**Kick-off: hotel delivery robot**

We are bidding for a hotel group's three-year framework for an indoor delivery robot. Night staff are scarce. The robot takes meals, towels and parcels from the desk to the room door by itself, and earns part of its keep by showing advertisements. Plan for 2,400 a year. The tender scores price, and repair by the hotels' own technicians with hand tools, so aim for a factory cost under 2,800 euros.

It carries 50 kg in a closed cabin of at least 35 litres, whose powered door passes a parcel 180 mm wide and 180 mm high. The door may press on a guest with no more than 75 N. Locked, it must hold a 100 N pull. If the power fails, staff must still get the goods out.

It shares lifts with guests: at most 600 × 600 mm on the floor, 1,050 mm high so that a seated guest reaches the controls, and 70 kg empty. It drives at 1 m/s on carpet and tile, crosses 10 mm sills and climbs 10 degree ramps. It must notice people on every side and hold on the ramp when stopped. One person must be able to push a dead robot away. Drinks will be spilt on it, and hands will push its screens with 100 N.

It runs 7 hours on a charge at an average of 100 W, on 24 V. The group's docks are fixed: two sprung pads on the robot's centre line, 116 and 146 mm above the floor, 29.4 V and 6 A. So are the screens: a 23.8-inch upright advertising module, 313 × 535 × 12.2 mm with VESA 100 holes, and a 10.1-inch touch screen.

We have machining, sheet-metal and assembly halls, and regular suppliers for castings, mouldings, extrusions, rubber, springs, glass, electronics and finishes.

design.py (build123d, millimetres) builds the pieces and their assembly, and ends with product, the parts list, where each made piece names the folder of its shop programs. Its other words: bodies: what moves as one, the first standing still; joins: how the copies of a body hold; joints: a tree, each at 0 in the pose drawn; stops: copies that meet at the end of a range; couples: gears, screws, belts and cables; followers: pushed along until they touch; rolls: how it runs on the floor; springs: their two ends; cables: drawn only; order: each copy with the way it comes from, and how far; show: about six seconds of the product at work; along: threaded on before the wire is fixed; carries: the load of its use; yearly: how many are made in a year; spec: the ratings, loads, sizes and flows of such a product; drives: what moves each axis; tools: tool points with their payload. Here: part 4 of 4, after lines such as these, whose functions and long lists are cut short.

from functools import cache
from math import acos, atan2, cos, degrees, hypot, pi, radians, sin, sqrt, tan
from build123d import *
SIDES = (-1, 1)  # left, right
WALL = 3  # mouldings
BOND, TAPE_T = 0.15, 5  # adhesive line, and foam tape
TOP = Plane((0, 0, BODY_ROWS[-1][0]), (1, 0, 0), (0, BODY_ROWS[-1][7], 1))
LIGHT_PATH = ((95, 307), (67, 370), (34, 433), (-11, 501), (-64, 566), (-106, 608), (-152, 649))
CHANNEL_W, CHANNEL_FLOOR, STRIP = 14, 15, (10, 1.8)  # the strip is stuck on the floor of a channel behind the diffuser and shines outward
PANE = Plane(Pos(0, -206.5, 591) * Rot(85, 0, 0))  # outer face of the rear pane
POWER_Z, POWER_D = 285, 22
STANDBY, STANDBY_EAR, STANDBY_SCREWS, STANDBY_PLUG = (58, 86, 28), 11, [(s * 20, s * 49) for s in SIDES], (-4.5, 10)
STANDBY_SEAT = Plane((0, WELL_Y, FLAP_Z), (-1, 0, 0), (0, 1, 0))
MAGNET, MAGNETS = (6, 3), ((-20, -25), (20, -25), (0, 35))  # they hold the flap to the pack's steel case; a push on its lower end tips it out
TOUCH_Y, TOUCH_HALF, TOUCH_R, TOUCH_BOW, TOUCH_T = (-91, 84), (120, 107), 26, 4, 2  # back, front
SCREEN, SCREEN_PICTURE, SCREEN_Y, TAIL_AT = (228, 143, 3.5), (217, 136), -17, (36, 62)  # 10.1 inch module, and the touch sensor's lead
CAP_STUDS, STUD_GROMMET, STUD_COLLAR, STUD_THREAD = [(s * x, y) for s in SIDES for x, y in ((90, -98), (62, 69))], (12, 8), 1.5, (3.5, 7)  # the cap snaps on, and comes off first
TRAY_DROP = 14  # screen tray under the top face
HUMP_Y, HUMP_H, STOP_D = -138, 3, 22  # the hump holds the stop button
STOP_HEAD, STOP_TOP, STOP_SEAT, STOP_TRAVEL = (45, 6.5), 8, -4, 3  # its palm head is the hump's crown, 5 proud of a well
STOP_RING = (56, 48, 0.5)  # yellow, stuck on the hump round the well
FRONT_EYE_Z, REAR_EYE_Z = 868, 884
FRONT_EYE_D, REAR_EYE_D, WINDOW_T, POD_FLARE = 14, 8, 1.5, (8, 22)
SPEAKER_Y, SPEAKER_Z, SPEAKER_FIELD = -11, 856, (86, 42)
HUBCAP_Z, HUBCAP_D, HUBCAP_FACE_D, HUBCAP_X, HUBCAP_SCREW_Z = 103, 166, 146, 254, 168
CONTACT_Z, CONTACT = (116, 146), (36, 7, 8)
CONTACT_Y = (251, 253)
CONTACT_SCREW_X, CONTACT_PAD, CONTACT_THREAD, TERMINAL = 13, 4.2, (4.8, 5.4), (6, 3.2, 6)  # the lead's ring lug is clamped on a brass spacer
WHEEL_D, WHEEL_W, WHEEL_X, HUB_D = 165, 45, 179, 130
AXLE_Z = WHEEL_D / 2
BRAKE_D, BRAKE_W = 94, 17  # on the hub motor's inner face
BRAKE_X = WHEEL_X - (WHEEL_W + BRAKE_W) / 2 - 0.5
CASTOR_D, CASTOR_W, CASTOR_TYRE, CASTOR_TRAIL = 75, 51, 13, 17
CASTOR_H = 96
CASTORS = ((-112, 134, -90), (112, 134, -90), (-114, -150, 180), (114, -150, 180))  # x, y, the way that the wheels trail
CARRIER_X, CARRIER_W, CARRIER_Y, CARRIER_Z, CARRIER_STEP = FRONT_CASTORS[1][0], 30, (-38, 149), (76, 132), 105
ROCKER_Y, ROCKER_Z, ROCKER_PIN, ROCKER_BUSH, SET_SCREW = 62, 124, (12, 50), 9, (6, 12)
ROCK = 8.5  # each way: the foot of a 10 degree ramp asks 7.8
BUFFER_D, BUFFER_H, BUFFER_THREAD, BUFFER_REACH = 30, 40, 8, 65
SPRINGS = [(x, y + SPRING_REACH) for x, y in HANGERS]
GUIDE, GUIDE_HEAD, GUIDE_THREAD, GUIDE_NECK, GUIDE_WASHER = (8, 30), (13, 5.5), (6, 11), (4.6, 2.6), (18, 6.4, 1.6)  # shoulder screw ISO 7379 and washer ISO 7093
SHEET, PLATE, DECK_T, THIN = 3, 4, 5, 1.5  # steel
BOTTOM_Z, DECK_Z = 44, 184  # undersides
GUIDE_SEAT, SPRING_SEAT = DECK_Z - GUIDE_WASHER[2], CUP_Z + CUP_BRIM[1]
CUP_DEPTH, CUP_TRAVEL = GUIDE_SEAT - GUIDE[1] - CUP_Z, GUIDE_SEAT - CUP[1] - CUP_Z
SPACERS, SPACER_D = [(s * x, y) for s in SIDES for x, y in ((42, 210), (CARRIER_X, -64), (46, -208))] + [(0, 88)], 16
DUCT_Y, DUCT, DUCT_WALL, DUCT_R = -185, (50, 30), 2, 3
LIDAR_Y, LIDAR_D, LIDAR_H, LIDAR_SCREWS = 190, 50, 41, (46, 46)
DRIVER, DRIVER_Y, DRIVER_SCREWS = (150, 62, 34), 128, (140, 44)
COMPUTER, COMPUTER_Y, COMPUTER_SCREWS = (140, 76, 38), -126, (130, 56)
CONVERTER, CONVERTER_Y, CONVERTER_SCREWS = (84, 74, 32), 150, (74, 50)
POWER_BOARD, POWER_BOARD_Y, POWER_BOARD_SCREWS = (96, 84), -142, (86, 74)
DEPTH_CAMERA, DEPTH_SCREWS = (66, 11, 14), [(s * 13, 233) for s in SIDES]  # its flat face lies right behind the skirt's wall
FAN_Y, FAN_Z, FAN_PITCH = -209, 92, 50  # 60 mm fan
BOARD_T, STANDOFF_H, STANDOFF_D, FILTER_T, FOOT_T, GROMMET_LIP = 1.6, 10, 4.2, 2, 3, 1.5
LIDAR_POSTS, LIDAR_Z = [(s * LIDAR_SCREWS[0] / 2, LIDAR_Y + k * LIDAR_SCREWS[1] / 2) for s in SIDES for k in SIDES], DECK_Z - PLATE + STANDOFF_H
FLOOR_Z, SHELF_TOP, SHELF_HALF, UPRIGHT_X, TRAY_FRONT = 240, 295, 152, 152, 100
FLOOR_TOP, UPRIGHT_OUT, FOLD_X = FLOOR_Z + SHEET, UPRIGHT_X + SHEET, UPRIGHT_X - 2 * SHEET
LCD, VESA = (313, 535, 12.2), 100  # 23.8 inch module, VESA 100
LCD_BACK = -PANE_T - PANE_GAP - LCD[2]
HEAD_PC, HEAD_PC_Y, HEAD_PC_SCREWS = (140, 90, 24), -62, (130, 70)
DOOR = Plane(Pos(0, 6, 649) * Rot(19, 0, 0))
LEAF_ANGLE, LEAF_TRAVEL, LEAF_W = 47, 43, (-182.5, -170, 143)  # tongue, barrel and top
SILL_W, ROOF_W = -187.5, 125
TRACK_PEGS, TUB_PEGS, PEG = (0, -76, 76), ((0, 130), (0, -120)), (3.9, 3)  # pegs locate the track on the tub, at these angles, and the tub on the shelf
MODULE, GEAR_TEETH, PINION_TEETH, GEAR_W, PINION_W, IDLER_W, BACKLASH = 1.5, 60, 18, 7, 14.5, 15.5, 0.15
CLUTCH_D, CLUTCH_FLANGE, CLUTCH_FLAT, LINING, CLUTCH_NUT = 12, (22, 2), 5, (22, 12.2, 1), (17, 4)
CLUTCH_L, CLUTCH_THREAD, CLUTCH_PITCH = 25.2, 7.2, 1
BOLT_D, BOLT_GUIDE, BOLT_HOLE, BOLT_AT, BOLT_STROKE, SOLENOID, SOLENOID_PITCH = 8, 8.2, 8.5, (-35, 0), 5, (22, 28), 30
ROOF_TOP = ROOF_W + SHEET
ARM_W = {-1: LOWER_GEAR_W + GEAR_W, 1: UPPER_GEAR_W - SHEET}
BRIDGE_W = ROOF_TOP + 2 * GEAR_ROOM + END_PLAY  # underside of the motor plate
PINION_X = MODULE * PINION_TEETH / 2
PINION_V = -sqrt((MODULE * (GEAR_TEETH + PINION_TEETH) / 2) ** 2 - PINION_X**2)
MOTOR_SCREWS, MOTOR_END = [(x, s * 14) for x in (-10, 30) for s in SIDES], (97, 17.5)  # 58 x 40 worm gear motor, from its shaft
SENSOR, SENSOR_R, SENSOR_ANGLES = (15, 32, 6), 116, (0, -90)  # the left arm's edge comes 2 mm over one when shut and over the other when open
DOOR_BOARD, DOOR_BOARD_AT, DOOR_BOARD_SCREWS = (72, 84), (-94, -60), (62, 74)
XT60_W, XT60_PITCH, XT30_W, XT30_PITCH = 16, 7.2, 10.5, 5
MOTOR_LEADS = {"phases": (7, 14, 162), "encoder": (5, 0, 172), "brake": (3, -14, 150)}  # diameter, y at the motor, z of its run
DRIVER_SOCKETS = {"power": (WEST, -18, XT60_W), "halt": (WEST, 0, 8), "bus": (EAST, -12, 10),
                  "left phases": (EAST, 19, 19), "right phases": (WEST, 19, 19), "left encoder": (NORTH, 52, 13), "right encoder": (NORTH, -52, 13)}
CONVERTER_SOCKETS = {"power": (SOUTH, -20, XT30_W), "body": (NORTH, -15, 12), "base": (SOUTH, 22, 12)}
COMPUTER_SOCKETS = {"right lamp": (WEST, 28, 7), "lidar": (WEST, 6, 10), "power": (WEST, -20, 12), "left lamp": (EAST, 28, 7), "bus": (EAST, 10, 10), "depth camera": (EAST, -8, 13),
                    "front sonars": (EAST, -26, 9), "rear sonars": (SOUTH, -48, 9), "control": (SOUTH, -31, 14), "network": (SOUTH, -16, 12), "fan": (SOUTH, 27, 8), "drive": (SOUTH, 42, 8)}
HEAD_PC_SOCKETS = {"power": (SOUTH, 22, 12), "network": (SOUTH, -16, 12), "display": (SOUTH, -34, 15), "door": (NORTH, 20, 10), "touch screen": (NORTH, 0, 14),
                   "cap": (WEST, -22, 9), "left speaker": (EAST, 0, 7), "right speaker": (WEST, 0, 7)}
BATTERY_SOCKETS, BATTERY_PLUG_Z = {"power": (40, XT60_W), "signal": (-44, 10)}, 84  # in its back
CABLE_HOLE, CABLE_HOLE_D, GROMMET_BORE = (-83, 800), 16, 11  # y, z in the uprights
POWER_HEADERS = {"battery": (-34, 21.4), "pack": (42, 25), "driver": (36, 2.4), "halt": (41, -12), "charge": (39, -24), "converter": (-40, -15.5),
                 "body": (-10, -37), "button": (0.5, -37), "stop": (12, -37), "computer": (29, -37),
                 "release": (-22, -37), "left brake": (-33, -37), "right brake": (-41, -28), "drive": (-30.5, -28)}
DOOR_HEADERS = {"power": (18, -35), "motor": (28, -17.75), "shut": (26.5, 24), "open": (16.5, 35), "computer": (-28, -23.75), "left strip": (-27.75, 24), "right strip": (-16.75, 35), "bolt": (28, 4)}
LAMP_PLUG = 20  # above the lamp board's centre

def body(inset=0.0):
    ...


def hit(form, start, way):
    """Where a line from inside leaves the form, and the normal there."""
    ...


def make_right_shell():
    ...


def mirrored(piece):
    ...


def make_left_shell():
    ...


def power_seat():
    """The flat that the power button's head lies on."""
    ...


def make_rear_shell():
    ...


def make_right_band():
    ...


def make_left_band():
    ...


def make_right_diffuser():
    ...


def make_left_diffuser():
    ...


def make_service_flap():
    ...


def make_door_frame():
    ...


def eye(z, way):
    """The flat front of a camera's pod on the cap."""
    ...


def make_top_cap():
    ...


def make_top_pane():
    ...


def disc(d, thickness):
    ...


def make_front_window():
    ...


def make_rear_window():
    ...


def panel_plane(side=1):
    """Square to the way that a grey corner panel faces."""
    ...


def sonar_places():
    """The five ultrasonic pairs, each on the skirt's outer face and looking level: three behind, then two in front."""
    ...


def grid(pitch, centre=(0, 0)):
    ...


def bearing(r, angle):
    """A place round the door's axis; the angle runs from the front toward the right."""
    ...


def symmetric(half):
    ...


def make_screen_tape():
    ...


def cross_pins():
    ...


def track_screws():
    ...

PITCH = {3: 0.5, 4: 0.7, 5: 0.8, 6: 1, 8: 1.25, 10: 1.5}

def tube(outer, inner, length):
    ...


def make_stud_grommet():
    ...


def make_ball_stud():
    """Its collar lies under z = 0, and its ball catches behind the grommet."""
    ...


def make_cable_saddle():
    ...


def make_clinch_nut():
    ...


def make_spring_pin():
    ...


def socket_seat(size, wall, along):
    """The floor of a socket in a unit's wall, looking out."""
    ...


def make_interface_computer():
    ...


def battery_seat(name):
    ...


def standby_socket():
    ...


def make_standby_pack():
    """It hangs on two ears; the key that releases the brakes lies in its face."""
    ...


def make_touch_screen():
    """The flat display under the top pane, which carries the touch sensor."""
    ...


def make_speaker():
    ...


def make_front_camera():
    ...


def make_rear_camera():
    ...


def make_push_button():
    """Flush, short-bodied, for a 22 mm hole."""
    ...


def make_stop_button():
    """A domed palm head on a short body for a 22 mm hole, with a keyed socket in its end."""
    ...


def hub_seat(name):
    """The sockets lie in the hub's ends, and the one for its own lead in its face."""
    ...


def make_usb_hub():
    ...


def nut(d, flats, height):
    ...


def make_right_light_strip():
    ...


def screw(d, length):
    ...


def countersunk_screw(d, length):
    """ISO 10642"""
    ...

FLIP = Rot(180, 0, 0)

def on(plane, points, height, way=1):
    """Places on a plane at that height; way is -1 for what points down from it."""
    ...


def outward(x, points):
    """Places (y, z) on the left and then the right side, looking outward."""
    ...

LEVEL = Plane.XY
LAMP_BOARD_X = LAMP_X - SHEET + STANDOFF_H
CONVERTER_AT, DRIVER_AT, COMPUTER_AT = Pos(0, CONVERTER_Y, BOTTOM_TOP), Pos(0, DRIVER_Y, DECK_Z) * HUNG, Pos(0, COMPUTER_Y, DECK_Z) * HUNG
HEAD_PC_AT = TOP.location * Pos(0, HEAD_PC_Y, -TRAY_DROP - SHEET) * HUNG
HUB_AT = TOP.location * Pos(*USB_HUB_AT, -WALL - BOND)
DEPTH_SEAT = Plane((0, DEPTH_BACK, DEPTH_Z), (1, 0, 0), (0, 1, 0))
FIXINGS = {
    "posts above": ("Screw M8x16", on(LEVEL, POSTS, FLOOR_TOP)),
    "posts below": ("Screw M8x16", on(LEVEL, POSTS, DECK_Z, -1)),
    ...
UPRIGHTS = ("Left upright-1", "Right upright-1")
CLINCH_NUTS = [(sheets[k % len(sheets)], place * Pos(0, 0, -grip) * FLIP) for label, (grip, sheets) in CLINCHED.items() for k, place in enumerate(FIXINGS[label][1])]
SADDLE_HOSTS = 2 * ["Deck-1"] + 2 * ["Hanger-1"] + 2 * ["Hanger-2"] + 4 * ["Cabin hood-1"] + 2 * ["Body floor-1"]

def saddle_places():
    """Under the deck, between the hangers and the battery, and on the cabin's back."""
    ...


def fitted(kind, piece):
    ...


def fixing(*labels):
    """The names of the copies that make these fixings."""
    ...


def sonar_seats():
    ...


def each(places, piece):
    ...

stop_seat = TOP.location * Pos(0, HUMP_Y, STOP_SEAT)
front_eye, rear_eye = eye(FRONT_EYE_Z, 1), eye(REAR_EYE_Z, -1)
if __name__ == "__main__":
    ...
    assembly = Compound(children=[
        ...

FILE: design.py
        HEAD_PC_AT * make_interface_computer(),  # Interface computer-1
        *each(on(TOP, symmetric([(88, SCREEN_Y)]), -TRAY_DROP), make_screen_tape()),  # Screen tape
        TOP.location * Pos(0, SCREEN_Y, TAPE_T - TRAY_DROP) * make_touch_screen(),  # Touch screen-1
        *each(outward(UPRIGHT_OUT, [(SPEAKER_Y, SPEAKER_Z)]), make_speaker()),  # Speaker
        Location() * make_left_band(),  # Left band-1
        Location() * make_right_band(),  # Right band-1
        Location() * make_left_diffuser(),  # Left diffuser-1
        Location() * make_right_diffuser(),  # Right diffuser-1
        Location() * mirrored(make_right_light_strip()),  # Left light strip-1
        Location() * make_right_light_strip(),  # Right light strip-1
        Location() * make_door_frame(),  # Door frame-1
        STANDBY_SEAT.location * make_standby_pack(),  # Standby pack-1
        Location() * make_service_flap(),  # Service flap-1
        *each(on(STANDBY_SEAT, MAGNETS, STANDBY[2]), disc(*MAGNET)),  # Magnet
        Location() * make_rear_shell(),  # Rear shell-1
        Location() * make_left_shell(),  # Left shell-1
        Location() * make_right_shell(),  # Right shell-1
        Location() * make_top_cap(),  # Top cap-1
        *each(on(TOP, CAP_STUDS, -TRAY_DROP), make_stud_grommet()),  # Stud grommet
        *each(on(TOP, CAP_STUDS, GROMMET_LIP + STUD_COLLAR - TRAY_DROP), make_ball_stud()),  # Ball stud
        TOP.offset(-TOUCH_T).location * make_top_pane(),  # Top pane-1
        front_eye.offset(-WINDOW_T).location * make_front_window(),  # Front window-1
        rear_eye.offset(-WINDOW_T).location * make_rear_window(),  # Rear window-1
        front_eye.offset(-WINDOW_T - 0.2).location * make_front_camera(),  # Front camera-1
        rear_eye.offset(-WINDOW_T - 0.2).location * make_rear_camera(),  # Rear camera-1
        power_seat().location * make_push_button(),  # Power button-1
        stop_seat * make_stop_button(),  # Stop button-1
        TOP.offset(HUMP_H).location * Pos(0, HUMP_Y, 0) * tube(*STOP_RING),  # Stop ring-1
        HUB_AT * make_usb_hub(),  # USB hub-1
        *each([power_seat().offset(-3.5).location * FLIP, stop_seat * Pos(0, 0, -WALL) * FLIP], nut(POWER_D, 25, 3)),  # Button nut
        *each(on(DOOR, track_screws(), SILL_W - WALL, -1), nut(3, 5.5, 2.4)),  # Nut M3
        *each([place for _, place in CLINCH_NUTS], make_clinch_nut()),  # Clinch nut
        *each(saddle_places(), make_cable_saddle()),  # Cable saddle
        *fitted("Standoff", tube(STANDOFF_D, 3, STANDOFF_H)),  # Standoff
        *fitted("Spring pin", make_spring_pin()),  # Spring pin
        *fitted("Tapping screw", screw(3.5, 13)),  # Tapping screw
        *fitted("Countersunk screw", countersunk_screw(3, 10)),  # Countersunk screw
        *fitted("Screw M3x6", screw(3, 6)),  # Screw M3x6
        *fitted("Screw M3x8", screw(3, 8)),  # Screw M3x8
        *fitted("Screw M3x10", screw(3, 10)),  # Screw M3x10
        *fitted("Screw M3x16", screw(3, 16)),  # Screw M3x16
        *fitted("Screw M3x20", screw(3, 20)),  # Screw M3x20
        *fitted("Screw M4x6", screw(4, 6)),  # Screw M4x6
        *fitted("Screw M4x8", screw(4, 8)),  # Screw M4x8
        *fitted("Screw M4x10", screw(4, 10)),  # Screw M4x10
        *fitted("Screw M5x10", screw(5, 10)),  # Screw M5x10
        *fitted("Screw M5x20", screw(5, 20)),  # Screw M5x20
        *fitted("Screw M6x16", screw(6, 16)),  # Screw M6x16
        *fitted("Screw M8x12", screw(8, 12)),  # Screw M8x12
        *fitted("Screw M8x16", screw(8, 16)),  # Screw M8x16
        *fitted("Screw M8x20", screw(8, 20)),  # Screw M8x20
    ])


# ---------------------------------------------------------------- the product

WHITE, BLACK, CHARCOAL, CYAN = "#e4e5e8 plastic", "#101114 plastic", "#27292b plastic", "#14f0e0 plastic"
STEEL, BAR, STAINLESS, ALUMINIUM = "mild steel S235", "free-cutting steel 11SMnPb30", "stainless steel 303", "aluminium 6061-T6"
MADE = (
    ("ABS", WHITE, ("Top cap", "Left shell", "Right shell", "Rear shell", "Display brow")),
    ("ABS", "#cfd0d4 plastic", ("Left leaf", "Right leaf", "Cabin tub", "Cabin hood")),
    ("ABS V0", CHARCOAL, ("Front skirt", "Rear skirt", "Base cover")),
    ("ABS", "#2b3a3c plastic", ("Wheel cover",)),
    ("ABS", "#77797c plastic", ("Left corner panel", "Right corner panel")),
    ("ABS", "#f0483f plastic", ("Rim",)),
    ("ABS", BLACK, ("Door frame", "Service flap")),
    ("PC-ABS", BLACK, ("Left band", "Right band")),
    ("PC", CYAN, ("Left diffuser", "Right diffuser")),
    ("acrylic", CYAN, ("Wheel diffuser",)),
    ("acrylic", "#1d1e27 smoked clear plastic", ("Front window", "Rear window")),
    ("acetal (POM)", "white plastic", ("Door track", "Spring cup")),
    ("spring steel", "steel", ("Rocker spring",)),
    ("foam", "black foam", ("Battery pad", "Screen tape", "Pane tape")),
    ("felt", "white felt", ("Vent filter",)),
    (STEEL, "zinc steel", ("Bottom plate", "Deck", "Battery hatch", "Battery strap", "Fan bracket", "Lamp bracket", "Left upright", "Right upright", "Shelf",
                           "Camera bracket", "Back plate", "Screen tray", "Roof plate", "Motor plate", "Left arm", "Right arm", "Door keeper", "Axle clamp", "Lidar plate", "Clutch plate")),
    (STEEL, "black paint", ("Body floor",)),
    (BAR, "zinc steel", ("Pillar",)),
    (STAINLESS, "stainless steel", ("Pivot pin", "Idler pin", "Motor pinion")),
    ("brass C360", "brass", ("Idler pinion", "Pinion rest", "Clutch hub")),
    ("brass C360", "nickel", ("Charging contact",)),
    (ALUMINIUM, "aluminium", ("Wheel carrier", "Hanger", "Castor leg", "Spacer", "Door gear")),
    (ALUMINIUM, "dark grey paint", ("Post",)),
    (ALUMINIUM, "#9a9da2 paint", ("Cable duct",)),
    ("FR4", "green plastic", ("Power board", "Door board", "Lamp board")),
)
HUB_MOTOR = "hub servo motor 6.5 inch 24 V 150 W, 9 N m, 20 N m peak, with Hall sensors, 1024-line encoder and spring-applied brake 10 N m, 24 V"
CASTOR = "twin-wheel castor 75, narrow, M10 x 15, 60 kg"
DOOR_MOTOR = "self-locking worm gear motor 5840-31ZY, 24 V 12 rpm, 7 N m"
DOOR_BOLT = "locking solenoid 24 V 3 W, continuous duty, 8 mm bolt, stroke 5, 2 N, spring return"
LIGHT_STRIP = "side-bending, top-emitting COB LED strip 12 V 4 W, cyan, 10 x 450, self-adhesive"
NAMES = (("left", 1, -1), ("right", 2, 1))  # name, copy, side
CORNERS = ("front left", "front right", "rear left", "rear right")
UP, DOWN, FRONT, BACK = (0, 0, 1), (0, 0, -1), (0, 1, 0), (0, -1, 0)
DOOR_UP, DOOR_DOWN, TOP_UP, TOP_DOWN, PANE_OUT, PANE_IN = (tuple(plane.z_dir * way) for plane in (DOOR, TOP, PANE) for way in (1, -1))


def unit(name, material, finish, grams, threads=(), **more):
    return {"bought": name, "material": material, "finish": finish, "grams": grams, **({"threads": list(threads)} if threads else {}), **more}


def thread(d, points, start, end, male=False, pitch=None):
    return [{"male": male, "d": d, "pitch": pitch or PITCH[d], "from": [x, y, start], "to": [x, y, end]} for x, y in points]


def copies(piece, *numbers):
    return [f"{piece}-{n}" for n in numbers]


def put(names, way=None, travel=30):
    return {"put": [names] if isinstance(names, str) else names, **({"from": list(way), "travel": travel} if way else {})}


def group(name, way, travel, *steps):
    """What is built aside and then put in."""
    return [{"group": name, "steps": list(steps)}, put("@" + name, way, travel)]


def nuts_in(sheet):
    return {f"Clinch nut-{n}": place for n, (name, place) in enumerate(CLINCH_NUTS, 1) if name == sheet}


def clinched(sheet):
    """A sheet, and then its nuts."""
    return [put(sheet), *[put(name, tuple(Plane(place).z_dir), 10) for name, place in nuts_in(sheet).items()]]


def put_clinched(sheet, way, travel=30):
    return group(f"{sheet.lower()} with nuts", way, travel, *clinched(sheet))


def from_both_sides(names, travel=20, way=1):
    return [put(names[:len(names) // 2], (-way, 0, 0), travel), put(names[len(names) // 2:], (way, 0, 0), travel)]


def wheel_steps(name, n, side):
    pair, out = (2 * n - 1, 2 * n), (side, 0, 0)
    hanger = group(f"{name} hanger", UP, 60, put(f"Hanger-{n}"), put(copies("Dowel", *pair), UP), put(copies("Cable saddle", *(k + 2 for k in pair)), (-side, 0, 0)),
                   *[{"put": [f"Rocker bush-{k}"], "path": [[-s * 12, 0, 0], [0, 40, 0]]} for k, s in zip(pair, SIDES)])
    return group(f"{name} drive", DOWN, 60,
                 put(f"Wheel carrier-{n}"), *hanger, put(f"Rocker pin-{n}", out, 60), put(f"Set screw-{n}", UP),
                 put([f"Motor stator-{n}", f"Motor rotor-{n}", f"Motor brake-{n}", f"Tyre-{n}", *copies("Motor bearing", *pair)], DOWN),
                 put(f"Axle clamp-{n}", DOWN), put(fixing(f"{name} clamp"), DOWN), castor_step(n))


def castor_step(n):
    return put([f"Castor stem-{n}", f"Castor fork-{n}", f"Castor wheels-{n}"], DOWN)


def lamp_steps(name, n, side):
    out, pair = (side, 0, 0), slice(2 * n - 2, 2 * n)
    return group(f"{name} lamp", DOWN, 40, put(f"Lamp bracket-{n}"), put(fixing("lamp standoffs")[pair], (-side, 0, 0)),
                 put(f"Grommet-{n + 2}", out), put(f"Lamp board-{n}", out), put(fixing("lamp boards")[pair], out))


def leaf_steps(name, n, side):
    gear_way = DOOR_UP if side > 0 else DOOR_DOWN
    return group(f"{name} leaf", DOOR_UP, 40,
                 put(f"Door gear-{n}"), put(f"Pivot bush-{2 * n - 1}", DOOR_DOWN), put(f"Pivot bush-{2 * n}", DOOR_UP),
                 *put_clinched(f"{name.title()} arm-1", DOOR_DOWN if side > 0 else DOOR_UP), put(fixing(f"{name} gear"), gear_way))


def band_steps(name, n, side):
    out = (side, 0, 0)
    return group(f"{name} band", out, 120, put(f"{name.title()} band-1"), put(f"{name.title()} light strip-1", out), put(f"{name.title()} diffuser-1", out))


def both(steps):
    return [step for names in NAMES for step in steps(*names)]


def sonar_steps(*numbers):
    return [put(f"Sonar-{n}", tuple(-sonar_places()[n - 1].z_dir), 20) for n in numbers]


# Chassis and body frame are built, wired and tried with all sides open; the covers follow, and the skirts and then the wheel covers come last
CHASSIS_ORDER = [
    put("Deck-1"), put(["Motor driver-1", "Navigation computer-1"], DOWN), put(fixing("driver", "computer"), DOWN),
    *group("depth camera", UP, 30, put("Camera bracket-1"), put("Depth camera-1", FRONT), put(fixing("depth camera"), BACK)),
    put(copies("Castor leg", 1, 2) + copies("Buffer", 1, 2, 3, 4) + copies("Spacer", *range(1, len(SPACERS) + 1)) + copies("Cable saddle", 1, 2), DOWN),
    *[put(copies(piece, 1, 2), DOWN, 60) for piece in ("Large washer", "Rocker spring", "Spring cup", "Shoulder screw")],
    *both(lamp_steps), *both(wheel_steps), put(fixing("camera bracket", "legs", "buffers", "deck", "lamp brackets", "hangers"), UP), castor_step(3), castor_step(4),
    *group("base cover", UP, 60, put("Rim-1"), put("Base cover-1", UP)), put(copies("Post", 1, 2, 3, 4), UP), put(fixing("posts below"), DOWN),
    *group("bottom plate", DOWN, 140,
           put("Bottom plate-1"), put(fixing("power standoffs"), DOWN), put("Fan bracket-1", UP), put(fixing("fan bracket"), UP), put("Fan-1", BACK), put(fixing("fan"), BACK),
           put(["Power board-1", "Converter-1"], UP), put(fixing("power board", "converter"), UP)),
    put(fixing("spacers"), DOWN), put(copies("Drain hose", 1, 2, 3, 4), DOWN),
    *group("battery", DOWN, 200, put("Battery hatch-1"), put("Battery-1", UP), put("Battery pad-1", UP), put("Battery strap-1", UP, 150), put(fixing("strap"), UP)), put(fixing("hatch"), DOWN),
]
CLUTCH = ["Clutch hub-1", "Friction washer-1", "Motor pinion-1", "Friction washer-2", "Clutch plate-1", "Disc spring-1", "Clutch nut-1"]
DOOR_ORDER = [
    *clinched("Roof plate-1"), put(fixing("door standoffs"), DOOR_DOWN), put(["Pivot pin-1", "Idler pinion-1", "Pinion rest-1", "Pillar-1", "Pillar-2", "Door sensor-1", "Door sensor-2", "Door board-1"], DOOR_UP),
    put("Idler pin-1", DOOR_UP), put(fixing("pins below", "pillars below"), DOOR_DOWN), put(fixing("sensors", "door board"), DOOR_UP), *both(leaf_steps),
    *group("door motor", DOOR_UP, 40, put("Motor plate-1"), put(["Door gearbox-1", "Door motor shaft-1"], DOOR_UP), put(fixing("door motor"), DOOR_DOWN),
           put(["Bolt solenoid-1", "Bolt plunger-1"], DOOR_UP), put(fixing("solenoid"), DOOR_UP), *group("clutch", DOOR_DOWN, 30, put(CLUTCH[0]), *[put(name, DOOR_UP) for name in CLUTCH[1:]])),
    put(fixing("pins above", "pillars above"), DOOR_UP), *[put(f"{name.title()} leaf-1", tuple(DOOR.x_dir * side * 0.4 + DOOR.y_dir * 0.92), 40) for name, _, side in NAMES],
    put(fixing("left leaf", "right leaf"), DOOR_DOWN, 15), put("Cabin hood-1", DOOR_DOWN), put(fixing("hood"), DOOR_DOWN), put(copies("Cable saddle", 7, 8, 9, 10), BACK),
]
FRAME_ORDER = [
    *put_clinched("Body floor-1", UP), put(fixing("posts above"), UP), put("Cable duct-1", UP, 80), put(copies("Cable saddle", 11, 12), UP),
    *put_clinched(UPRIGHTS[0], UP), *put_clinched(UPRIGHTS[1], UP), put(fixing("uprights"), UP),
    *put_clinched("Shelf-1", FRONT, 300), *from_both_sides(fixing("shelf pins")), *from_both_sides(fixing("shelf")),
    {"group": "tub", "steps": [put("Cabin tub-1"), put("Door track-1", DOOR_UP), put(fixing("track"), DOOR_UP), put(copies("Nut M3", 1, 2), DOOR_DOWN, 10)]},
    {"put": ["@tub"], "path": [[0, 0, PEG[1] + 1], [0, 320, 0]]},
    put(copies("Sealing washer", 1, 2, 3, 4), UP), put(fixing("tub"), UP), *group("door", DOOR_UP, 450, *DOOR_ORDER),
    *from_both_sides(fixing("roof pins")), *from_both_sides(fixing("roof")),
    *from_both_sides(copies("Door keeper", 1, 2), 40), put(fixing("keepers"), DOOR_DOWN, 20),
    *from_both_sides(copies("Grommet", 1, 5, 2, 6)), *from_both_sides(copies("Speaker", 1, 2), 30), *from_both_sides(fixing("speakers")),
    *group("tray", UP, 80, *clinched("Screen tray-1"), put(copies("Stud grommet", 1, 2, 3, 4), TOP_UP), put("Interface computer-1", TOP_DOWN), put(fixing("head computer"), TOP_DOWN)),
    *from_both_sides(fixing("tray")), put(copies("Screen tape", 1, 2), TOP_UP), put("Touch screen-1", TOP_UP),
    *group("display", PANE_OUT, 80, put("Rear display-1"), *put_clinched("Back plate-1", PANE_IN), put(fixing("display"), PANE_IN), put("Pane tape-1", PANE_OUT),
           put("Rear pane-1", PANE_OUT), put("Display brow-1", PANE_OUT)),
    *from_both_sides(fixing("back")),
]
COVER_ORDER = [
    put("Door frame-1", FRONT, 120), put(fixing("door frame"), BACK, 20), put("Standby pack-1", FRONT, 60), put(fixing("standby pack"), FRONT, 60),
    *group("flap", FRONT, 30, put("Service flap-1"), put(copies("Magnet", 1, 2, 3), BACK)), *both(band_steps), *from_both_sides(fixing("band wells"), 70),
    *group("rear shell", BACK, 360, put("Rear shell-1"), put("Power button-1", BACK), put("Button nut-1", FRONT)), put(fixing("rear shell"), FRONT, 20),
    *from_both_sides(["Left shell-1", "Right shell-1"], 220), put(fixing("shell ears"), UP), put(fixing("cover feet"), DOWN, 260),
    *group("cap", TOP_UP, 130,
           put("Top cap-1"), put(["Stop button-1", "Stop ring-1", "Top pane-1"], TOP_UP), put(["Button nut-2", "USB hub-1", *copies("Ball stud", 1, 2, 3, 4)], TOP_DOWN),
           put(["Front window-1", "Rear camera-1"], tuple(TOP.y_dir)), put(["Rear window-1", "Front camera-1"], tuple(-TOP.y_dir))),
    {"group": "lidar", "steps": [put("Lidar plate-1"), put(fixing("lidar standoffs"), DOWN), put("Lidar-1", UP), put(fixing("lidar"), UP)]},
    {"put": ["@lidar"], "path": [[0, 0, -62], [0, 110, 0]]}, put(fixing("lidar plate"), DOWN),
    *group("front skirt", FRONT, 270,
           put("Front skirt-1"), *[put(f"{name.title()} corner panel-1", tuple(panel_plane(side).z_dir)) for name, _, side in NAMES], *sonar_steps(4, 5),
           put(copies("Charging contact", 1, 2), FRONT), put(copies("Terminal spacer", 1, 2), BACK), put(fixing("contacts", "terminals"), BACK)),
    *group("rear skirt", BACK, 270, put("Rear skirt-1"), put("Vent filter-1", FRONT, 60), *sonar_steps(1, 2, 3)),
    put(fixing("skirts"), DOWN, 200),
    *both(lambda name, n, side: group(f"{name} wheel cover", (side, 0, 0), 40, put(f"Wheel cover-{n}"), put(f"Wheel diffuser-{n}", (-side, 0, 0)))),
    *from_both_sides(fixing("wheel covers"), 40),
]

BEND = 3.8  # radius of a cable's bends, in diameters
RED, GREY, DARK = "red rubber", "grey rubber", "black rubber"


def cable(d, finish, start, *via, end, carrier="frame"):
    """A run of straights and bends. Each end is its terminal and a point in front of it; a carrier takes the first bend along."""
    corners = [Vector(p) for p in (*start, *via, *end[::-1])]
    ways = [(b - a).normalized() for a, b in zip(corners, corners[1:])]
    through = [(corners[0], ways[0])]
    for corner, a, b in zip(corners[1:], ways, ways[1:]):
        half, r = radians(a.get_angle(b)) / 2, BEND * d
        crown = [(corner + (b - a).normalized() * r * (1 / cos(half) - 1), (a + b).normalized())] if half > 0.3 else []
        through += [(corner - a * r * tan(half), a), *crown, (corner + b * r * tan(half), b)]
    through.append((corners[-1], ways[-1]))
    return {"d": d, "finish": finish, "through": [[carrier if k < 4 else "frame", [round(v, 2) for v in at], [round(v, 3) for v in way]] for k, (at, way) in enumerate(through)]}


def terminal(plane, x, y, reach):
    return [plane.from_local_coords((x, y, z)) for z in (0, reach)]


def plugs(place, size, sockets):
    return lambda name, reach, pin=0: terminal(Plane(place * socket_seat(size, *sockets[name][:2]).location), 0, pin, reach)


def headers(plane, centre, spots):
    return lambda name, reach, pin=0: terminal(plane, centre[0] + spots[name][0], centre[1] + spots[name][1] + pin, reach)


def sonar_plug(n, side, reach=20):
    return terminal(sonar_seats()[n - 1].offset(-19), side * 12, 0, -reach)


driver, converter = plugs(DRIVER_AT, DRIVER, DRIVER_SOCKETS), plugs(CONVERTER_AT, CONVERTER, CONVERTER_SOCKETS)
computer, head = plugs(COMPUTER_AT, COMPUTER, COMPUTER_SOCKETS), plugs(HEAD_PC_AT, HEAD_PC, HEAD_PC_SOCKETS)
power_board = headers(LEVEL.offset(BOTTOM_Z + STANDOFF_H + BOARD_T), (0, POWER_BOARD_Y), POWER_HEADERS)
door_board = headers(DOOR.offset(ROOF_W + STANDOFF_H + BOARD_T), DOOR_BOARD_AT, DOOR_HEADERS)


def in_door(*points):
    return [DOOR.from_local_coords(p) for p in points]


def in_cap(*points):
    return [TOP.from_local_coords(p) for p in points]


def hub_plug(name, reach):
    return terminal(Plane(HUB_AT * hub_seat(name).location), 0, 0, reach)


def sensor_lead(k):
    return in_door(*[(*bearing(SENSOR_R + r, SENSOR_ANGLES[k]), ROOF_TOP + 2) for r in (8, 19)])


def riser(x, y=DUCT_Y):
    """From the top of the duct up between the cabin and the display."""
    return [(x, y, 420), (x, -172, 480), (x, -170, 735)]


def board_riser(name):
    x, y, _ = power_board(name, 0)[0]
    return riser(x, y)


def motor_leads(name, s):
    """They hang free from the motor, so that their bends take up the rocking."""
    x, (_, beside), (_, ahead) = s * (BRAKE_X - 1), driver(f"{name} phases", 20), driver(f"{name} encoder", 26)
    runs = {"phases": (beside.Y, [], driver(f"{name} phases", 20)), "encoder": (ahead.Y, [], driver(f"{name} encoder", 26)),
            "brake": (-96, [(x, -96, 86), (s * 70, -96, 86)], power_board(f"{name} brake", 30))}
    leads = []
    for lead, (d, y, z) in MOTOR_LEADS.items():
        turn, via, end = runs[lead]
        leads.append(cable(d, DARK, [(x, y, AXLE_Z + sqrt((BRAKE_D / 2) ** 2 - y**2)), (x, y, z)], (x, turn, z), *via, end=end, carrier=f"{name} carrier"))
    return leads


def side_cables(name, n, s):
    strip = hit(body(CHANNEL_FLOOR - BOND), (0, *LIGHT_PATH[-1]), (s, 0, 0))[0]
    return [
        *motor_leads(name, s),
        cable(2.5, DARK, computer(f"{name} lamp", 158), (s * 212, 0, 172), end=[(s * x, 0, HUBCAP_Z + LAMP_PLUG) for x in (LAMP_BOARD_X, 212)]),
        cable(3, DARK, [strip, (s * 166, *LIGHT_PATH[-1])], (s * 170, -120, 745), (s * 170, *CABLE_HOLE), (s * 136, *CABLE_HOLE), *in_door((60, -16, 176), (-60, -16, 176))[:2 * (s > 0)],
              end=door_board(f"{name} strip", 30 if s < 0 else 39)),
        cable(2.5, DARK, head(f"{name} speaker", 30), end=[(s * x, SPEAKER_Y, SPEAKER_Z) for x in (UPRIGHT_OUT - 18, 115)]),
    ]


def single_cores(pole, finish):
    """The plus or the minus core of the battery's lead, with its loop for lowering the pack, of the driver's feed, and of the charging lead."""
    pin, k = pole * XT60_PITCH / 2, pole < 0
    loop, run, high, z = BATTERY_PLUG_Z + BOTTOM_Z - pin, 114 - pin, 136.5 - pole * 2.5, CONTACT_Z[k]
    rise = lambda name, top, pin: power_board(name, top - BOTTOM_Z - STANDOFF_H - BOARD_T, pin)
    lug_y = CONTACT_Y[k] - TERMINAL[2] - 0.8
    return [
        cable(5, finish, terminal(Plane(Pos(0, 0, BOTTOM_Z) * battery_seat("power").location), 0, -pin, 80), end=rise("battery", loop, pin)),
        cable(5, finish, rise("driver", run, pin), (OUTER, -100, run), (OUTER, DRIVER_Y + DRIVER_SOCKETS["power"][1] + pin, run), end=driver("power", OUTER - 59, pin)),
        cable(3.5, finish, [(2.4, lug_y, z), (22, lug_y - 8, z)], (22, 200, z), (22, 160, high), (INNER, 100, high), (INNER, -100, high), end=rise("charge", high, pole * XT30_PITCH / 2)),
    ]


INNER, OUTER = 75, 82  # the runs on each side of the battery
CABLES = [
    *both(side_cables),
    *single_cores(1, RED),
    *single_cores(-1, DARK),
    cable(4, GREY, power_board("pack", 44), (-44, -140, 100), (-44, -95, 128), end=[(Pos(0, 0, BOTTOM_Z) * battery_seat("signal").location).position]),
    cable(6, RED, power_board("converter", 51), (-INNER - 2, -100, 107), (-INNER - 2, 94, 107), (-20, 94, 107), end=converter("power", 24)),
    cable(4, RED, power_board("body", 0)[:1], *board_riser("body")[:-1], (-10, -169, 770), (-40, -167, 785), end=door_board("power", 45)),
    cable(3, DARK, power_board("button", 229), end=terminal(power_seat().offset(-18), 0, 0, -20)),
    cable(4, GREY, power_board("computer", 40), end=computer("control", 20)),
    cable(3, GREY, power_board("drive", 40), end=computer("drive", 20)),
    cable(4, RED, power_board("release", 30), *[(STANDBY_PLUG[0], y, z) for y, z in ((-192, 125), (-192, 267), (-140, 267), (-100, 252))],
          end=terminal(Plane(STANDBY_SEAT.location * standby_socket().location), 0, 0, 93)),
    cable(2.5, RED, power_board("halt", 38), (OUTER, -100, 94), (OUTER, -40, 104), (OUTER, DRIVER_Y + DRIVER_SOCKETS["halt"][1], 104), end=driver("halt", OUTER - 59)),
    cable(5, RED, converter("base", 24), (22, 94, 104), (INNER, 94, 104), (INNER, COMPUTER_Y - 20, 104), end=computer("power", INNER - 54)),
    cable(5, RED, converter("body", 20), (-15, 202, 118), (-INNER, 100, 118), (-INNER, -150, 118), (-60, DUCT_Y, 140), (-17, DUCT_Y, 140), *riser(-17), end=head("power", 26)),
    cable(4, GREY, computer("network", 26), *riser(16), end=head("network", 26)),
    cable(3, GREY, computer("bus", INNER - 54), (-INNER, -70, 148), (-INNER, DRIVER_Y + DRIVER_SOCKETS["bus"][1], 148), end=driver("bus", INNER - 59)),
    cable(3, GREY, computer("lidar", OUTER - 54), (OUTER, -70, 148), (OUTER, 76, 148), (0, 140, 146), (0, LIDAR_Y, 146), end=[(0, LIDAR_Y, LIDAR_Z + 5)]),
    cable(3, GREY, computer("depth camera", OUTER - 54), (-OUTER, -70, 148), (-OUTER, 150, 148), (-62, 180, 148), (-62, 226, 156), (-26, 231, 156), end=terminal(DEPTH_SEAT, -26, 0, -13)),
    cable(3, GREY, computer("front sonars", OUTER - 54), (-OUTER, -90, 138), (-OUTER, 130, 138), end=sonar_plug(4, 1, 24)),
    cable(3, GREY, sonar_plug(4, 0, 34), end=sonar_plug(5, -1, 34)),
    cable(3, GREY, computer("rear sonars", 31), (140, -197, 160), end=sonar_plug(3, 1)),
    *[cable(3, GREY, sonar_plug(2 + s, -s, 14), end=sonar_plug(2, s, 33)) for s in SIDES],
    cable(3, DARK, computer("fan", 58), end=[(-27, FAN_Y - 8, FAN_Z + 30)]),
    cable(5, DARK, terminal(PANE.offset(LCD_BACK), 34, 200, -30), end=head("display", 28)),
    cable(3, DARK, terminal(TOP.offset(-TRAY_DROP), 0, 25, -15), end=head("touch screen", 0)[:1]),
    cable(2, DARK, terminal(TOP.offset(-TOUCH_T), *TAIL_AT, -10), *in_cap((50, 57, -12), (118, 57, -12)), end=hub_plug("touch glass", 21)),
    cable(2.5, GREY, terminal(eye(FRONT_EYE_Z, 1).offset(-23.7), 0, 0, -6), *in_cap((0, 86, -9), (10, 58, -9), (123, 58, -9)), end=hub_plug("front camera", 26)),
    cable(2.5, GREY, terminal(eye(REAR_EYE_Z, -1).offset(-23.7), 0, 0, -11), *in_cap((34, -160, -14)), end=hub_plug("rear camera", 24)),
    # Only these two leave the cap. Each has a loop that lets it rise 200 mm, where a hand reaches their plugs in the hub and the button
    cable(3, GREY, head("cap", 66), *in_cap((120, -138, -29), (120, -138, -104)), end=hub_plug("computer", 94)),
    cable(3, DARK, power_board("stop", 0)[:1], *board_riser("stop"), (12, -160, 836), (-115, -160, 836), (-115, -150, 864), end=terminal(TOP.offset(STOP_SEAT - 15), 0, HUMP_Y, -40)),
    cable(3, GREY, head("door", 24), (-30, -10, 850), end=door_board("computer", 50)),
    cable(3, DARK, in_door(*[(PINION_X + MOTOR_END[0] + x, PINION_V, BRIDGE_W + SHEET + MOTOR_END[1]) for x in (0, 14)]), *in_door((124, -90, 177)), end=door_board("motor", 37)),
    cable(2.5, DARK, in_door(*[(BOLT_AT[0] - SOLENOID[0] / 2 - x, BOLT_AT[1], BRIDGE_W + 25) for x in (0, 20)]), end=door_board("bolt", 49)),
    cable(2, GREY, sensor_lead(0), *in_door((-70, 116, ROOF_TOP + 2), (-120, 64, ROOF_TOP + 2), (-140, 0, ROOF_TOP + 2), (-140, -52, ROOF_TOP + 2), (-140, -52, 158)), end=door_board("shut", 22)),
    cable(2, GREY, sensor_lead(1), *in_door((-135, -17, ROOF_TOP + 2), (-135, -17, 156)), end=door_board("open", 19)),
]
product = {
    "name": "Hotel delivery robot",
    "yearly": 2400,
    "pieces": {
        **{name: {"folder": name.lower().replace(" ", "_"), "material": material, "finish": finish} for material, finish, names in MADE for name in names},
        "Motor stator": unit(HUB_MOTOR, "steel", "steel", 1650),
        "Motor rotor": unit(HUB_MOTOR, "aluminium", "aluminium", 1250),
        "Motor brake": unit(HUB_MOTOR, "steel", "blackened steel", 650),
        "Motor bearing": unit(HUB_MOTOR, "steel", "steel", 40),
        "Tyre": unit(HUB_MOTOR, "rubber", "black rubber", 420),
        "Castor stem": unit(CASTOR, "steel", "zinc steel", 45, thread(10, [(0, 0)], 0, 15, True)),
        "Castor fork": unit(CASTOR, "pa6", CHARCOAL, 75),
        "Castor wheels": unit(CASTOR, "pa6", CHARCOAL, 135),
        "Rocker bush": unit("flanged plain bush 12 x 14 x 9, flange 20, plastic", "filled pa6 with solid lubricant", "dark grey plastic", 0.8),
        "Rocker pin": {"bought": "ISO2338 12x50"},
        "Dowel": {"bought": "ISO2338 6x16"},
        "Spring pin": unit("slotted spring pin ISO 8752 4 x 10, heavy duty", "spring steel", "blackened steel", 0.6),
        "Set screw": {"bought": "ISO4026 M6x12"},
        "Shoulder screw": unit("shoulder screw 8 x 30, M6, ISO 7379, 12.9", "alloy steel 12.9", "blackened steel", 19, thread(GUIDE_THREAD[0], [(0, 0)], -GUIDE_NECK[1], -GUIDE_THREAD[1], True)),
        "Large washer": unit("large or penny washer ISO7093 M6, 18 x 1.6, zinc steel", "mild steel", "zinc steel", 2.8),
        "Pivot bush": unit("flanged plain bush 12 x 14 x 7, flange 20, plastic", "filled pa6 with solid lubricant", "dark grey plastic", 0.8),
        "Grommet": unit("push-in rubber grommet for a 16 mm hole in 3 mm sheet", "rubber", "black rubber", 1),
        "Stud grommet": unit("push-in rubber grommet for a 12 mm hole in 3 mm sheet, bore 8", "rubber", "black rubber", 0.7),
        "Ball stud": unit("ball stud 9.5 with a 3.5 x 7 thread for plastics", "steel", "zinc steel", 7, thread(STUD_THREAD[0], [(0, 0)], 0, STUD_THREAD[1], True, -1.3)),
        "Sealing washer": unit("bonded sealing washer M4, 4.1 x 9 x 1, stainless with an EPDM lip", "stainless steel 304", "stainless steel", 0.3),
        "Cable saddle": unit("self-adhesive wire saddle 24 x 15", "pa6", "white plastic", 2.5),
        "Drain hose": unit("silicone hose 10 x 13, 140 long", "silicone", "black rubber", 9),
        "Terminal spacer": unit("brass spacer 6 x 3.2 x 6", "brass", "nickel", 1),
        "Clinch nut": {"bought": "CLINCH M4"},
        "Buffer": unit("rubber stop buffer 30 x 40 with one tapped hole M8", "rubber", "black rubber", 44, thread(8, [(0, 0)], 0, BUFFER_THREAD)),
        "Battery": unit("lithium-ion battery pack 24 V 30 Ah with protection board, thermistor, RS485 gauge and a switch input with delayed switch-off", "lithium-ion cells", "blue plastic", 4800),
        "Standby pack": unit("standby battery pack 24 V 0.8 Ah, 3 A, lithium-ion with protection board, thermistor, charger and on-off key, in a steel case", "lithium-ion cells in steel", "dark grey paint", 260),
        "Magnet": {"bought": "MAGNET 6x3"},
        "Converter": unit("DC-DC converter 24 V to 12 V 10 A and 5 V 5 A", "aluminium", "aluminium", 300),
        "Motor driver": unit("dual hub motor servo driver 24 V, 2 x 15 A, 30 A peak, CAN, with torque-off input", "aluminium", "black paint", 450),
        "Navigation computer": unit("navigation computer 12 V 15 W with real-time controller, inertial sensor, CAN and RS485", "aluminium", "dark grey paint", 520),
        "Interface computer": unit("interface computer 12 V 10 W with audio amplifier, Wi-Fi and 4G aerials", "aluminium", "dark grey paint", 340),
        "Fan": unit("axial fan 60 x 60 x 15, 12 V 1.6 W", "pbt", "black plastic", 41),
        "Lidar": unit("2D lidar 5 V 1.2 W, 360 degrees, 25 m", "pc", BLACK, 110),
        "Depth camera": unit("time-of-flight depth camera module 66 x 14 x 11, USB, 5 V 2.5 W", "aluminium", BLACK, 20, thread(3, [(x, 0) for x, _ in DEPTH_SCREWS], 0, 6)),
        "Sonar": unit("ultrasonic range sensor 5 V, two 16 mm transducers, RS485", "abs", "#55575c plastic", 14),
        "Rear display": unit("LCD display module 23.8 inch 12 V 20 W, VESA 100", "glass and steel", BLACK, 2900, thread(4, grid((VESA, VESA)), 0, 7)),
        "Rear pane": unit("toughened cover glass 3 mm, 313 x 537, with ground edges", "glass", "#1d1e27 smoked clear plastic", 1250),
        "Touch screen": unit("LCD display module 10.1 inch 5 V 3 W", "glass", BLACK, 210),
        "Top pane": unit("toughened cover glass 2 mm with a capacitive touch sensor laminated under it, 10.1 inch, USB, 5 V", "glass", "#1d1e27 smoked clear plastic", 195),
        "Speaker": unit("loudspeaker 40 mm, 4 ohm, 3 W", "steel", "black plastic", 44),
        "Front camera": unit("USB camera module 5 V with microphone, 11 mm barrel", "abs", BLACK, 5),
        "Rear camera": unit("USB camera module 5 V, 5 mm barrel", "abs", BLACK, 2),
        # One straight strip, bent to the left or the right as it is stuck on
        "Left light strip": unit(LIGHT_STRIP + ", left", "silicone", "white plastic", 12),
        "Right light strip": unit(LIGHT_STRIP + ", right", "silicone", "white plastic", 12),
        "Door gearbox": unit(DOOR_MOTOR, "zinc alloy", "zinc alloy", 345, thread(4, MOTOR_SCREWS, 0, 8)),
        "Door motor shaft": unit(DOOR_MOTOR, "steel", "steel", 17),
        "Friction washer": unit("friction washer 12.2 x 22 x 1, moulded clutch lining", "phenolic friction lining", "dark grey plastic", 0.5),
        "Disc spring": unit("disc spring 25 x 12.2 x 0.7, series C, drawn as fitted at 515 N", "spring steel 51CrV4", "blackened steel", 2),
        "Clutch nut": unit("thin panel nut M12x1, hexagon 17, 4 thick, brass, with a locking patch", "brass", "nickel", 5, thread(CLUTCH_D, [(0, 0)], 0, CLUTCH_NUT[1], pitch=CLUTCH_PITCH)),
        "Bolt solenoid": unit(DOOR_BOLT, "steel", "zinc steel", 62),
        "Bolt plunger": unit(DOOR_BOLT, "steel", "steel", 15),
        "Door sensor": unit("inductive proximity sensor 15 x 32 x 6, 4 mm range, NPN, 10 to 30 V", "pbt", "black plastic", 8),
        "Power button": unit("flush latching push button 22 mm, short body, 24 V 2 A", "stainless steel 304", "stainless steel", 24, thread(POWER_D, [(0, 0)], 0, -14, True, 1)),
        "Stop button": unit("latching emergency stop button 22 mm with a low red 45 mm palm head, twist to release, 2 NC, 24 V 3 A", "pa6", "#cc1420 plastic", 24, thread(STOP_D, [(0, 0)], 0, -14, True, 1)),
        "Stop ring": unit("yellow ring 56 x 48 x 0.5 for an emergency stop button, self-adhesive", "pc", "#f5c400 plastic", 0.4),
        "USB hub": unit("USB hub 5 V with three ports, self-adhesive", "abs", BLACK, 14),
        "Button nut": unit("panel nut M22 x 1", "brass", "nickel", 4, thread(POWER_D, [(0, 0)], 0, 3, pitch=1)),
        "Nut M3": {"bought": "ISO4032 M3"},
        "Standoff": {"bought": "STANDOFF M3x10"},
        "Countersunk screw": {"bought": "ISO10642 M3x10"},
        "Tapping screw": {"bought": "TAPPING 3.5x13"},
        # Every machine screw is bought with a nylon locking patch
        **{kind: {"bought": kind.replace("Screw", "ISO7380")} for kind, _ in FIXINGS.values() if kind.startswith("Screw")},
    },
    "bodies": {
        "frame": ["Deck-1"],
        **{f"{name} carrier": [f"Wheel carrier-{n}", f"Axle clamp-{n}", f"Motor stator-{n}", f"Motor brake-{n}", f"Rocker pin-{n}", f"Set screw-{n}", f"Castor stem-{n}", *fixing(f"{name} clamp")] for name, n, _ in NAMES},
        **{f"{name} cup": [f"Spring cup-{n}"] for name, n, _ in NAMES},
        **{f"{name} wheel": [f"Motor rotor-{n}", f"Tyre-{n}", *copies("Motor bearing", 2 * n - 1, 2 * n)] for name, n, _ in NAMES},
        **{f"{name} swivel": [f"Castor fork-{n}"] for n, name in enumerate(CORNERS, 1)},
        **{f"{name} castor": [f"Castor wheels-{n}"] for n, name in enumerate(CORNERS, 1)},
        **{f"{name} door": [f"{name.title()} leaf-1", f"{name.title()} arm-1", f"Door gear-{n}", *copies("Pivot bush", 2 * n - 1, 2 * n), *fixing(f"{name} leaf", f"{name} gear"), *nuts_in(f"{name.title()} arm-1")] for name, n, _ in NAMES},
        "door motor": ["Door motor shaft-1", *CLUTCH],
        "door bolt": ["Bolt plunger-1"],
        "idler": ["Idler pinion-1"],
    },
    "joins": [
        *[[f"{piece}-{k + 1}", f"Hanger-{k // 2 + 1}", "press"] for piece in ("Rocker bush", "Dowel") for k in range(4)],
        *[[f"Pivot bush-{k + 1}", f"Door gear-{k // 2 + 1}", "press"] for k in range(4)],
        *[[name, UPRIGHTS[k // 2], "press"] for member in cross_pins() for k, name in enumerate(fixing(f"{member} pins"))],
        *[[f"Stud grommet-{n}", "Screen tray-1", "snap"] for n in (1, 2, 3, 4)],
        *[[f"Ball stud-{n}", f"Stud grommet-{n}", "snap"] for n in (1, 2, 3, 4)],
        *[[f"Grommet-{n + k}", f"{name.title()} upright-1", "snap"] for name, n, _ in NAMES for k in (0, 4)],
        *[[f"Grommet-{n + 2}", f"Lamp bracket-{n}", "snap"] for n in (1, 2)],
        *[[f"Clinch nut-{n}", sheet, "press"] for n, (sheet, _) in enumerate(CLINCH_NUTS, 1)],
        ["Clutch hub-1", "Door motor shaft-1", "glue"],  # retaining compound fills the play; the flat carries the torque, and the rest under it keeps it on
        *[[name, "Bottom plate-1", "press"] for name in fixing("power standoffs")],
        *[[name, "Roof plate-1", "press"] for name in fixing("door standoffs")],
        *[[name, "Lidar plate-1", "press"] for name in fixing("lidar standoffs")],
        *[[name, f"Lamp bracket-{k // 2 + 1}", "press"] for k, name in enumerate(fixing("lamp standoffs"))],
        *[[f"Sonar-{n}", "Rear skirt-1" if n < 4 else "Front skirt-1", "glue"] for n in range(1, 6)],
        *[[f"{end} camera-1", "Top cap-1", "glue"] for end in ("Front", "Rear")],
        *[[f"{end} window-1", "Top cap-1", "glue"] for end in ("Front", "Rear")],
        *[[f"{side} corner panel-1", "Front skirt-1", "glue"] for side in ("Left", "Right")],
        *[[f"{side} {piece}-1", f"{side} band-1", "glue"] for side in ("Left", "Right") for piece in ("diffuser", "light strip")],
        *[[f"Wheel diffuser-{n}", f"Wheel cover-{n}", "glue"] for n in (1, 2)],
        ["Battery pad-1", "Battery-1", "glue"],
        ["Rim-1", "Base cover-1", "glue"],
        *[["Cable duct-1", other, "glue"] for other in ("Body floor-1", "Base cover-1")],  # beads of sealant
        *[[f"Drain hose-{n}", "Base cover-1", "press"] for n in (1, 2, 3, 4)],
        ["Vent filter-1", "Rear skirt-1", "glue"],
        *[["Pane tape-1", other, "glue"] for other in ("Rear pane-1", "Rear display-1")],
        ["Rear pane-1", "Back plate-1", "glue"],  # bedded in silicone on the tongues
        ["Display brow-1", "Rear pane-1", "glue"],
        *[[f"Screen tape-{n}", other, "glue"] for n in (1, 2) for other in ("Touch screen-1", "Screen tray-1")],
        *[[f"Cable saddle-{n}", host, "glue"] for n, host in enumerate(SADDLE_HOSTS, 1)],
        *[[piece, "Top cap-1", "glue"] for piece in ("Top pane-1", "Stop ring-1", "USB hub-1")],
        *[[f"Magnet-{n}", other, how] for n in (1, 2, 3) for other, how in (("Service flap-1", "glue"), ("Standby pack-1", "magnet"))],
    ],
    "joints": [
        *[{"name": f"{name} suspension", "type": "hinge", "on": "frame", "moves": f"{name} carrier", "at": [side * CARRIER_X, ROCKER_Y, ROCKER_Z], "axis": [1, 0, 0], "range": [-ROCK, ROCK]} for name, _, side in NAMES],
        *[{"name": f"{name} cup", "type": "slide", "on": "frame", "moves": f"{name} cup", "at": [*SPRINGS[n - 1], GUIDE_SEAT - GUIDE[1] / 2], "axis": UP, "range": [0, CUP_TRAVEL]} for name, n, _ in NAMES],
        *[{"name": f"{name} wheel", "type": "hinge", "on": f"{name} carrier", "moves": f"{name} wheel", "at": [side * WHEEL_X, 0, AXLE_Z], "axis": [-1, 0, 0]} for name, _, side in NAMES],
        *[{"name": f"{name} swivel", "type": "hinge", "on": host, "moves": f"{name} swivel", "at": [x, y, CASTOR_H - 20], "axis": UP}
          for name, (x, y, _), host in zip(CORNERS, CASTORS, ("left carrier", "right carrier", "frame", "frame"))],
        *[{"name": f"{name} castor", "type": "hinge", "on": f"{name} swivel", "moves": f"{name} castor", "axis": [sin(radians(turn)), -cos(radians(turn)), 0],
           "at": [x + CASTOR_TRAIL * cos(radians(turn)), y + CASTOR_TRAIL * sin(radians(turn)), CASTOR_D / 2]} for name, (x, y, turn) in zip(CORNERS, CASTORS)],
        *[{"name": f"{name} door", "type": "hinge", "on": "frame", "moves": f"{name} door", "at": DOOR.offset(ARM_W[side]).origin, "axis": DOOR.z_dir * -side, "range": [0, LEAF_TRAVEL]} for name, _, side in NAMES],
        *[{"name": name, "type": "hinge", "on": "frame", "moves": name, "at": DOOR.from_local_coords((x, PINION_V, ARM_W[1])), "axis": DOOR_UP} for name, x in (("door motor", PINION_X), ("idler", -PINION_X))],
        {"name": "door bolt", "type": "slide", "on": "frame", "moves": "door bolt", "at": DOOR.from_local_coords((*BOLT_AT, BRIDGE_W + SHEET)), "axis": DOOR_DOWN, "range": [0, BOLT_STROKE]},
    ],
    "stops": [
        *[{"joint": f"{name} suspension", "at": -ROCK, "between": [f"Wheel carrier-{n}", f"Buffer-{2 * n - 1}"]} for name, n, _ in NAMES],
        *[{"joint": f"{name} suspension", "at": ROCK, "between": [f"Wheel carrier-{n}", f"Buffer-{2 * n}"]} for name, n, _ in NAMES],
        *[{"joint": f"{name} cup", "at": at, "between": [f"Spring cup-{n}", f"{piece}-{n}"]} for name, n, _ in NAMES for at, piece in ((0, "Shoulder screw"), (CUP_TRAVEL, "Large washer"))],
        *[{"joint": "door bolt", "at": at, "between": ["Bolt plunger-1", "Bolt solenoid-1"]} for at in (0, BOLT_STROKE)],
    ],
    "followers": [{"joint": f"{name} cup", "between": [f"Spring cup-{n}", f"Wheel carrier-{n}"], "toward": -1} for name, n, _ in NAMES],
    "springs": [{"copy": f"Rocker spring-{n}", "from": [f"{name} cup", [*SPRINGS[n - 1], SPRING_SEAT]], "to": ["frame", [*SPRINGS[n - 1], DECK_Z]]} for name, n, _ in NAMES],
    "couples": [
        {"follows": "door motor", "drive": "right door", "ratio": GEAR_TEETH / PINION_TEETH, "between": ["Motor pinion-1", "Door gear-2"]},
        {"follows": "idler", "drive": "door motor", "ratio": -1, "between": ["Idler pinion-1", "Motor pinion-1"]},
        {"follows": "left door", "drive": "idler", "ratio": -PINION_TEETH / GEAR_TEETH, "between": ["Door gear-1", "Idler pinion-1"]},
    ],
    "drives": [
        *[{"joint": f"{name} wheel", "by": [f"Motor stator-{n}", f"Motor rotor-{n}"], "rated": 9, "peak": 20, "speed": 835, "brake": True} for name, n, _ in NAMES],  # 1.2 m/s; loaded on 10 degrees, a brake holds 7.7 N m
        {"joint": "right door", "by": ["Door gearbox-1", "Door motor shaft-1"], "rated": 7, "peak": 7, "speed": 21, "brake": True},  # at the current limit, 40 N at a leaf; the brake is the self-locking worm, behind the slip clutch
        {"joint": "door bolt", "by": ["Bolt solenoid-1", "Bolt plunger-1"], "rated": 2, "peak": 2, "speed": 100},
    ],
    "rolls": {"along": FRONT, "wheels": [["left wheel", "Tyre-1"], ["right wheel", "Tyre-2"], ["front left castor", "Castor wheels-1"], ["front right castor", "Castor wheels-2"]]},
    "tools": [{"on": "Cabin tub-1", "at": [0, 10, SHELF_TOP + WALL], "payload_kg": 50}],
    "carries": [{"on": ["Cabin tub-1"], "newtons": 490}],  # on the tub's floor, which lies on the shelf
    # Rails
    #   24 V, 30 A, 2 x 4 mm2: battery - XT60 - fuse F1 on the power board
    #   24 V drives, 14 A rated, 30 A peak, 2 x 4 mm2: relay K1 (40 A) - XT60 - motor driver; and through F4 (2 A) up the duct to the door motor's bridge.
    #     K1 closes only after 22 ohm have charged the driver (1.3 A, 0.25 s), the rail is read back to find a welded contact, and a diode past K1 returns braking energy to the battery
    #   24 V auxiliary, 10 A, 2 x 1 mm2: fuse F2 - XT30 - converter; and through F5 (3 A) to the stop button, the brakes behind it, and the door board's logic, sensors, bolt and lights
    #   24 V release, 3 A: standby pack - its key - power board - brakes; it needs nothing else to work, locks K1 out, and is kept charged through F5
    #   29.4 V charge, 6 A, 2 x 1.5 mm2: contacts - XT30 - fuse F3 (10 A) - relay K2 - diodes - battery; the dock's own voltage closes K2, so the contacts are dead off the dock
    #   12 V 10 A and 5 V 5 A: converter - navigation computer, and up the duct to the interface computer
    # Loads
    #   hub motors: phases (3 x 1.5 mm2, silicone), and Hall sensors with encoder, each on its own lead and socket of the motor driver, which is on the navigation computer's CAN
    # brakes (0.6 A each): power board, or by the standby pack's key so that a dead robot can be pushed
    #   stop button: one contact breaks K1's coil, the precharge and the brakes' feed, the other opens the driver's torque-off input;
    #   power button: switch input of the battery, which reports it, with charge, current and temperature, on RS485, and cuts off once the computers have shut down
    #   lidar, depth camera and two chains of sonars (5 V), fan and lamp boards (12 V), dock signal: navigation computer
    #   rear display (12 V), top display, touch glass and cameras (5 V, through the hub in the cap), loudspeakers: interface computer, on Ethernet to the navigation computer
    #   door motor (H-bridge, limited to 0.33 A; it reopens when its shunt shows a pinch), bolt, both sensors, light strips (on a regulated 12 V): door board, on a serial line to the interface computer
    "cables": CABLES,
    "order": [*CHASSIS_ORDER, *FRAME_ORDER, *COVER_ORDER],
    "show": [
        {"light": True, "seconds": 0.3},
        {"move": {"door bolt": BOLT_STROKE}, "seconds": 0.1},
        {"move": {"roll": 80, "rear left swivel": 90, "rear right swivel": 90}, "seconds": 0.7},
        {"move": {"roll": 600, "rear left castor": 795, "rear right castor": 795}, "seconds": 1.6},
        {"move": {"door bolt": 0}, "seconds": 0.1},
        {"move": {"right door": LEAF_TRAVEL}, "seconds": 2.1},
        {"move": {"right door": 0}, "seconds": 2.1},
    ],
    "spec": {"size": [510, 520, 930], "grams": 55000, "volts": 24, "watts": 100, "run_hours": 7, "mates": [["Rear display-1", "VESA 100"]],
             "loads": [{"on": "Cabin tub-1", "newtons": 490, "way": DOWN, "at": [0, 10, SHELF_TOP + WALL]}, {"joint": "left door", "newtons": 100}]},
}
